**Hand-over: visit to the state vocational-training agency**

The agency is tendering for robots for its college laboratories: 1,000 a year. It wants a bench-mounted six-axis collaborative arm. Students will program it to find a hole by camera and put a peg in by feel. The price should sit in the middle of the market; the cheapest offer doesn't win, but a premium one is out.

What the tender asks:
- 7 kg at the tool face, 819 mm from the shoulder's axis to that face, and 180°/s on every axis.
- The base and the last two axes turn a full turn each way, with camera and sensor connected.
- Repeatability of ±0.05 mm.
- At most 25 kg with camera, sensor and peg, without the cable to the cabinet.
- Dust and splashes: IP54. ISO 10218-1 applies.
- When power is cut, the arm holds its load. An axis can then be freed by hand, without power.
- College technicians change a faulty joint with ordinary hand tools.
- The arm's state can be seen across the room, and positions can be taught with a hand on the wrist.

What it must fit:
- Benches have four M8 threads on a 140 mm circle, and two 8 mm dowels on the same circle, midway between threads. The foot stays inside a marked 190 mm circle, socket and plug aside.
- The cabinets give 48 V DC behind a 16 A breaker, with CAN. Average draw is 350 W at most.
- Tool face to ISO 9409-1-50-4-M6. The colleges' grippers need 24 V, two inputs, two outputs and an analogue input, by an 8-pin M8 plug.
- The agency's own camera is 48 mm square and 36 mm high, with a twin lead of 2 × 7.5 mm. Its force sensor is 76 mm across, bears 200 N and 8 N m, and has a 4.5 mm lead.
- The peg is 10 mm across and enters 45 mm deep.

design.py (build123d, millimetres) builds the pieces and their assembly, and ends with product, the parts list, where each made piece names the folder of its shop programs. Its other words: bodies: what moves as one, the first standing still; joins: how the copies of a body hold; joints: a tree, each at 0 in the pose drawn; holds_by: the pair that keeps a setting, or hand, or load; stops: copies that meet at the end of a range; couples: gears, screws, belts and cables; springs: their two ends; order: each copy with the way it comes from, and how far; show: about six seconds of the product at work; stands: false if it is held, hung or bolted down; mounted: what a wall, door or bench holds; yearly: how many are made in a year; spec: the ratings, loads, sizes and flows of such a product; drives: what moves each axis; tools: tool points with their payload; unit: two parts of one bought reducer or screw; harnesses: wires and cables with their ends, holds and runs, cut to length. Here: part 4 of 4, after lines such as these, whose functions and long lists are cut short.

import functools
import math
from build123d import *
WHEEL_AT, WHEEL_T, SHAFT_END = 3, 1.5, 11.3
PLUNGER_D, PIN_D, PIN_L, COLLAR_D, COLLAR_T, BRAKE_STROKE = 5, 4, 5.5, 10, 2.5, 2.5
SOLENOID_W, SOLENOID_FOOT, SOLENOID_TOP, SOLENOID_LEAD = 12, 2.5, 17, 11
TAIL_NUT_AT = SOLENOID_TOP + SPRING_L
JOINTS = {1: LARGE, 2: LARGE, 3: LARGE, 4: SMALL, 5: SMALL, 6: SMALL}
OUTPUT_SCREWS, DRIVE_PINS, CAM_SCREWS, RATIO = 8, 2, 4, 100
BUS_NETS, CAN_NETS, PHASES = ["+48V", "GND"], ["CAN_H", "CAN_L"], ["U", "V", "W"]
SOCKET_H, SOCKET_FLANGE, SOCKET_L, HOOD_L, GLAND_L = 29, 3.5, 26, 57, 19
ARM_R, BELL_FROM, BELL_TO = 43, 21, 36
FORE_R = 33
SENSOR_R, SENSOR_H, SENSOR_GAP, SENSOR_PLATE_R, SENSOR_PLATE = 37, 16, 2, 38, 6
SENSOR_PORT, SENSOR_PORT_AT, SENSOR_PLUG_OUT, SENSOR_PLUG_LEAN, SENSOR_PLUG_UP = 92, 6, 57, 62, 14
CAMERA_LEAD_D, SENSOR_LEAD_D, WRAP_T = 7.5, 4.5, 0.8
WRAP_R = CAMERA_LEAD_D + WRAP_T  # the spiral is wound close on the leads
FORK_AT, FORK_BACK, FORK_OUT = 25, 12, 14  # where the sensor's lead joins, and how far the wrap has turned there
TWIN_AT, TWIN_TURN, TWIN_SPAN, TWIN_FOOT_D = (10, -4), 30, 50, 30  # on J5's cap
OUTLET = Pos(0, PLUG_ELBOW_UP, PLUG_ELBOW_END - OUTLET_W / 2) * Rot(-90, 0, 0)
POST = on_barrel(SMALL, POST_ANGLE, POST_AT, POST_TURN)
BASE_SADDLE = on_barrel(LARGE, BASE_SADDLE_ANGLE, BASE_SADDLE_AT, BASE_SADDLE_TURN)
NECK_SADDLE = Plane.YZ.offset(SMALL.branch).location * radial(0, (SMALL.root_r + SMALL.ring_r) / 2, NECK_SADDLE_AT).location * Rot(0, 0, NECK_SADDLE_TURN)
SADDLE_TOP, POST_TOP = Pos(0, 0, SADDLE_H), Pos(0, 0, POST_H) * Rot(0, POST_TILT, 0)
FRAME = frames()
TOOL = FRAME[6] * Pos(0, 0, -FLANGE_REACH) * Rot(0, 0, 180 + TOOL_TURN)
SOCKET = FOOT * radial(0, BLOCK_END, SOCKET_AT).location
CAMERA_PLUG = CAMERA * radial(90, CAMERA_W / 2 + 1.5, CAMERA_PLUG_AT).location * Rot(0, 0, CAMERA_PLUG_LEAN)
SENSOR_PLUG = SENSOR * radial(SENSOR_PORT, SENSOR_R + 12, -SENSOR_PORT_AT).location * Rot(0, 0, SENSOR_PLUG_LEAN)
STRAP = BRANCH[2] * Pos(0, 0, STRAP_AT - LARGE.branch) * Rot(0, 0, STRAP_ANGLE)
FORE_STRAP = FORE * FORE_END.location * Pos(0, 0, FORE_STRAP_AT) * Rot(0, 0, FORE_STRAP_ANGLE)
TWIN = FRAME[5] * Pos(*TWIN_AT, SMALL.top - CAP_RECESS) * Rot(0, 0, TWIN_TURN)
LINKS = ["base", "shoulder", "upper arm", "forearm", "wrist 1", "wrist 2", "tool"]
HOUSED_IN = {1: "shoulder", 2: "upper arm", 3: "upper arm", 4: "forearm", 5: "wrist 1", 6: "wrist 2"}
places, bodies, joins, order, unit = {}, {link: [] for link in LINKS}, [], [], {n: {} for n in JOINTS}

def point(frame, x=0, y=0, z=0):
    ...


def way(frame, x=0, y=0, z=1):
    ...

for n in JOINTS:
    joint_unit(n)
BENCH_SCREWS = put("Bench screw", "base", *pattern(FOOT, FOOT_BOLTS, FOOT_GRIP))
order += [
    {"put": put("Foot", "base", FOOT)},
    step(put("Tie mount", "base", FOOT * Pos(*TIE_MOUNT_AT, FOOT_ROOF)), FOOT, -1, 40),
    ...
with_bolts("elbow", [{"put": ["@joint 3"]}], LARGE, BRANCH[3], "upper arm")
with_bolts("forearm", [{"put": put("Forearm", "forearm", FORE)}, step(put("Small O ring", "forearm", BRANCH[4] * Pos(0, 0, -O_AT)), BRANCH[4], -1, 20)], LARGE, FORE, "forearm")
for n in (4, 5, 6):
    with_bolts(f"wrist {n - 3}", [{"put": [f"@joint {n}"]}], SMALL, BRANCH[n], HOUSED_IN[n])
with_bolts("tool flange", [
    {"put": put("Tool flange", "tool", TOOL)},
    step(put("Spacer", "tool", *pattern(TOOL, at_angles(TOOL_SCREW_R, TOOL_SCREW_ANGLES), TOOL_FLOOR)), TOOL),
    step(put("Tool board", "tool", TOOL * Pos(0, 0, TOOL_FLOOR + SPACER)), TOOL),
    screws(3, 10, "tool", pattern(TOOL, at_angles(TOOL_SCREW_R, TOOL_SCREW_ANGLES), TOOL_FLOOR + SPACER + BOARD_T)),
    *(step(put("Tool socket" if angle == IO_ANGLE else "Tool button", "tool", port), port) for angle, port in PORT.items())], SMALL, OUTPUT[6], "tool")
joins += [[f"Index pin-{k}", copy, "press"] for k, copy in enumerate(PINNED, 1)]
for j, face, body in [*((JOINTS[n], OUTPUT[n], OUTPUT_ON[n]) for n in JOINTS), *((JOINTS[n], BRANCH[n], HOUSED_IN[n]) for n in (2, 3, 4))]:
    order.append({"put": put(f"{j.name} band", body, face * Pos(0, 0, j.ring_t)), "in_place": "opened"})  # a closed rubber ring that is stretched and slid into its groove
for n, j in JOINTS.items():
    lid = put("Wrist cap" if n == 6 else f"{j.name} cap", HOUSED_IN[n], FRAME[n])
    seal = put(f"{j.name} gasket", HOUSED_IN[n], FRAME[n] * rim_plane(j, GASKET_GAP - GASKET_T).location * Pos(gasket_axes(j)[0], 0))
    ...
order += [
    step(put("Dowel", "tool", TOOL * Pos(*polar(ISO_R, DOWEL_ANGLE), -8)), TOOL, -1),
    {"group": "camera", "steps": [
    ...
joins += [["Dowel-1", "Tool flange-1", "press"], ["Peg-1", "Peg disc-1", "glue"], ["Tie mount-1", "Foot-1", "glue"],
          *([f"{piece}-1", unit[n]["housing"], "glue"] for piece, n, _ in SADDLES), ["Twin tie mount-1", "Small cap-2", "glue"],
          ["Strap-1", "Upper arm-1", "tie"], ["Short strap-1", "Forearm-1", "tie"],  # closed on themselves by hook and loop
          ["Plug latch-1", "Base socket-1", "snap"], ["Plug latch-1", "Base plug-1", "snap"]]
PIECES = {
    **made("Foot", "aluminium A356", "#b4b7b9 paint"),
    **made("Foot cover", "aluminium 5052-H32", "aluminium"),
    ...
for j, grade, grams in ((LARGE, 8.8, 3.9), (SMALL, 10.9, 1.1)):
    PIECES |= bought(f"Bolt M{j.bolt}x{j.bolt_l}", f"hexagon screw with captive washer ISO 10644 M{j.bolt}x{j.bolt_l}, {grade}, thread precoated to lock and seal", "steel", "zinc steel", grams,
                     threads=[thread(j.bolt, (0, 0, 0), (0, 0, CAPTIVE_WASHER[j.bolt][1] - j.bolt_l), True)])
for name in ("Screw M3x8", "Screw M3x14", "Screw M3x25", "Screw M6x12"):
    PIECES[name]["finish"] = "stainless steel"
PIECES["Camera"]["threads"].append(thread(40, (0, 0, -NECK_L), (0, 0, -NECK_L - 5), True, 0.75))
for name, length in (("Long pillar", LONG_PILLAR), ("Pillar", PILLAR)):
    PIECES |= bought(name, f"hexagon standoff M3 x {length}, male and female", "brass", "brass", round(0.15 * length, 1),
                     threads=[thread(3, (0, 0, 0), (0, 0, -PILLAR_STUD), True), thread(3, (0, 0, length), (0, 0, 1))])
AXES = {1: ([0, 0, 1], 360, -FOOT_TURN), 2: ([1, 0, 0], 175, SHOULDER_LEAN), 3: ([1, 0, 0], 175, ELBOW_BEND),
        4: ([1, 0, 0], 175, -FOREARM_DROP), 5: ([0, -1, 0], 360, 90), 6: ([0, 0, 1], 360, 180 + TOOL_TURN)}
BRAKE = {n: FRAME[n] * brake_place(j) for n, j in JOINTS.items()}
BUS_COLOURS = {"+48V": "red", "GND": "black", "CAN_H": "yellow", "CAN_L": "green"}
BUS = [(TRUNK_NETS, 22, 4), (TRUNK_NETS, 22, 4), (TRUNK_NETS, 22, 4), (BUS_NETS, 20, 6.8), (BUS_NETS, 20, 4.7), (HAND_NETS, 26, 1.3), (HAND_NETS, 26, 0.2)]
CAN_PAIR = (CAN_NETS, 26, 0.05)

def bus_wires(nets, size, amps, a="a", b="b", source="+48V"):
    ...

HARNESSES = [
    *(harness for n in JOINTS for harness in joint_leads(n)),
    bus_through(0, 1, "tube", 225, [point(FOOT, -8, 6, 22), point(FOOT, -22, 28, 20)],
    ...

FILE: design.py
# The cable to the cabinet, and the leads of camera and sensor in their spiral wrap.
MAIN_CABLE = [[198, 47, 17], [205, 82, 9], [175, 128, 6], [125, 148, 6], [70, 150, 6]]
HALF_TURN = Rot(FORK_BACK / 2, 0, 0) * Rot(0, -FORK_OUT / 2, 0)
FORK = CAMERA_PLUG * OUTLET * HALF_TURN * Pos(0, 0, FORK_AT) * HALF_TURN
SENSOR_OUTLET = SENSOR_PLUG * Pos(0, SENSOR_PLUG_UP, SENSOR_PLUG_OUT - SENSOR_R - 12) * Rot(-90, 0, 0)
# Free length and way of the loop over each joint; all but that of J6 lie behind the arm
LOOP = {6: [530, [154, -586, 353], [67, -561, 375], [-3, -498, 363], [-35, -412, 338], [22, -350, 320]],
        5: [510, [45, -379, 432], [7, -355, 503], [-34, -283, 540], [-5, -223, 483], [54, -240, 426]],
        4: [370, [43, -274, 347], [-19, -298, 323], [-77, -269, 325], [-68, -219, 351], [-19, -176, 380]],
        3: [530, [-23, -68, 432], [-47, 9, 483], [9, 75, 505], [81, 57, 453], [94, 0, 379]],
        2: [550, [80, 29, 236], [46, 112, 206], [-13, 181, 180], [-79, 187, 120], [-67, 112, 76]],
        1: [705, [105, 112, 134], [151, 217, 122], [99, 323, 76], [-8, 347, 38], [-105, 286, 17]]}
TURN_ON_J6, TURN_ON_J5 = [73, [57, -430, 340]], [86, [132, -259, 350]]


def tied(copy, top):
    return {"tie": copy, "at": point(top, z=WRAP_R), "along": way(top, 1, 0, 0)}


HARNESSES += [
    {"name": "Main cable",
     "ends": {"plug": {"on": "Base socket-1", "drawn": "Plug gland-1", "by": "heavy-duty 13", "at": point(SOCKET, z=SOCKET_L + HOOD_L + GLAND_L), "out": way(SOCKET)},  # size 3A
              "cabinet": {"by": "open", "at": [0, 150, 6], "out": [1, 0, 0]}},
     "runs": [["plug", 315, *MAIN_CABLE, "cabinet"]],
     "cables": [{"kind": "11x0.75 grey screened hybrid cable, cores 9 and 10 a twisted pair of 120 ohm in its own screen", "d": 10, "from": "plug", "to": "cabinet",
                 "cores": [*([net, str(k), str(k), BUS_COLOURS[net] + " 0.25 mm2" * (net in CAN_NETS), amps] for k, (net, *_, amps) in enumerate(bus_wires(*BUS[0]) + bus_wires(*CAN_PAIR), 1)),
                           ["PE", "13", "13", "green-yellow 1.5 mm2", 0]]}]},
    {"name": "Tool leads",
     "ends": {"camera": {"on": "Camera-1", "drawn": "Camera plug-1", "by": "M12 8", "at": point(CAMERA_PLUG * OUTLET), "out": way(CAMERA_PLUG * OUTLET)},
              "sensor": {"on": "Force sensor-1", "drawn": "Sensor plug-1", "by": "M5 4", "at": point(SENSOR_OUTLET), "out": way(SENSOR_OUTLET)},
              "cabinet": {"by": "open", "at": [-135, 180, 10], "out": [-0.1, 1, 0.05]}},
     "holds": {"fork": {"at": point(FORK), "along": way(FORK)},
               "post": tied("Tie post-1", FRAME[6] * POST * POST_TOP),
               "neck": tied("Small tie saddle-1", FRAME[6] * NECK_SADDLE * SADDLE_TOP),
               "upper bridge": tied("Twin tie mount-1", TWIN * Rot(0, 0, 180) * Pos(0, -TWIN_SPAN / 2) * SADDLE_TOP),
               "lower bridge": tied("Twin tie mount-1", TWIN * Pos(0, -TWIN_SPAN / 2) * SADDLE_TOP),
               "forearm": {"by": "Short strap-1", "at": point(FORE_STRAP, FORE_R + WRAP_R), "along": way(FORE_STRAP)},
               "upper arm": {"by": "Strap-1", "at": point(STRAP, ARM_R + WRAP_R), "along": way(STRAP, z=-1)},
               "shoulder": tied("Large tie saddle-1", FRAME[1] * BASE_SADDLE * SADDLE_TOP)},
     "runs": [["sensor", 111.5, "fork"],
              {"via": ["camera", FORK_AT + 0.3, "fork", *LOOP[6], "post", *TURN_ON_J6, "neck", *LOOP[5], "upper bridge", *TURN_ON_J5, "lower bridge",
                       *LOOP[4], "forearm", *LOOP[3], "upper arm", *LOOP[2], "shoulder", *LOOP[1], "cabinet"], "cover": "spiral"}],
     # The camera's twin lead has a star quad for Ethernet, and four cores for supply and trigger
     "cables": [{"kind": "4x0.25 black screened robot cable", "d": CAMERA_LEAD_D, "from": "camera", "to": "cabinet", "amps": 0.05},
                {"kind": "4x0.34 black screened robot cable", "d": CAMERA_LEAD_D, "from": "camera", "to": "cabinet", "amps": 0.2},
                {"kind": "4x0.14 black screened robot cable", "d": SENSOR_LEAD_D, "from": "sensor", "to": "cabinet", "amps": 0.1}]}]

product = {
    "name": "Zu 7 collaborative robot arm",
    "yearly": 1000,
    "pieces": PIECES,
    "bodies": bodies,
    "joins": joins,
    "joints": [
        *({"name": f"J{n}", "type": "hinge", "on": LINKS[n - 1], "moves": LINKS[n], "at": point(FRAME[n], z=JOINTS[n].gear_face + 10), "axis": axis, "range": [-half - now, half - now]}
          for n, (axis, half, now) in AXES.items()),
        *({"name": f"rotor {n}", "type": "hinge", "on": HOUSED_IN[n], "moves": f"rotor {n}", "at": point(FRAME[n]), "axis": AXES[n][0]} for n in JOINTS),
        *({"name": f"slip {n}", "type": "hinge", "on": f"rotor {n}", "moves": f"wheel {n}", "at": point(FRAME[n], z=j.plate + WHEEL_AT), "axis": AXES[n][0],
           "holds_by": [unit[n]["facing"], unit[n]["clutch plate"]]} for n, j in JOINTS.items()),
        *({"name": f"brake {n}", "type": "slide", "on": HOUSED_IN[n], "moves": f"plunger {n}", "at": point(BRAKE[n]), "axis": way(BRAKE[n]), "range": [0, BRAKE_STROKE]} for n in JOINTS)],
    "couples": [{"follows": f"rotor {n}", "drive": f"J{n}", "ratio": RATIO if HOUSED_IN[n] == LINKS[n] else -RATIO,
                 "between": [unit[n]["wave generator"], unit[n]["flexspline"]], "unit": True} for n in JOINTS],
    "drives": [
        *({"joint": f"J{n}", "by": [unit[n]["stator"], unit[n]["rotor"]], "rated": j.rated, "peak": j.peak, "speed": 180, "brake": True} for n, j in JOINTS.items()),
        *({"joint": f"brake {n}", "by": [unit[n]["brake solenoid"], unit[n]["brake plunger"]], "rated": 1.5, "peak": 2, "speed": 100} for n in JOINTS)],
    "stops": [{"joint": f"brake {n}", "at": at, "between": [unit[n]["brake plunger"], unit[n][on]]} for n in JOINTS for at, on in ((0, "rear plate"), (BRAKE_STROKE, "brake solenoid"))],
    "springs": [{"copy": unit[n]["brake spring"], "from": [HOUSED_IN[n], point(BRAKE[n], z=SOLENOID_TOP)], "to": [f"plunger {n}", point(BRAKE[n], z=TAIL_NUT_AT)]} for n in JOINTS],
    "harnesses": HARNESSES,
    "tools": [{"on": "Tool flange-1", "at": point(TOOL), "payload_kg": 7}],
    "order": order,
    "show": [{"move": {"J2": 0, "J3": -20, "J4": 20}, "seconds": 1},
             {"move": {"J1": 50, "J2": -15, "J3": -25, "J4": 15, "J5": 35, "J6": 45}, "seconds": 1.5},
             {"move": {"J1": -35, "J2": 20, "J3": -45, "J4": 25, "J5": 0, "J6": -70}, "seconds": 1.5},
             {"move": {"J1": 0, "J2": 0, "J3": -20, "J4": 20, "J6": -30}, "seconds": 1},
             {"move": {"J3": 0, "J4": 0, "J6": 0}, "seconds": 1},
             {"move": {f"brake {n}": BRAKE_STROKE for n in JOINTS}, "seconds": 0.3}],
    "stands": False,
    "mounted": ["Foot-1", *BENCH_SCREWS],
    "spec": {"grams": 21900, "volts": 48, "watts": 350, "ip": 54, "mates": [["Foot-1", "PCD 140"], ["Tool flange-1", "PCD 50"]]},
}
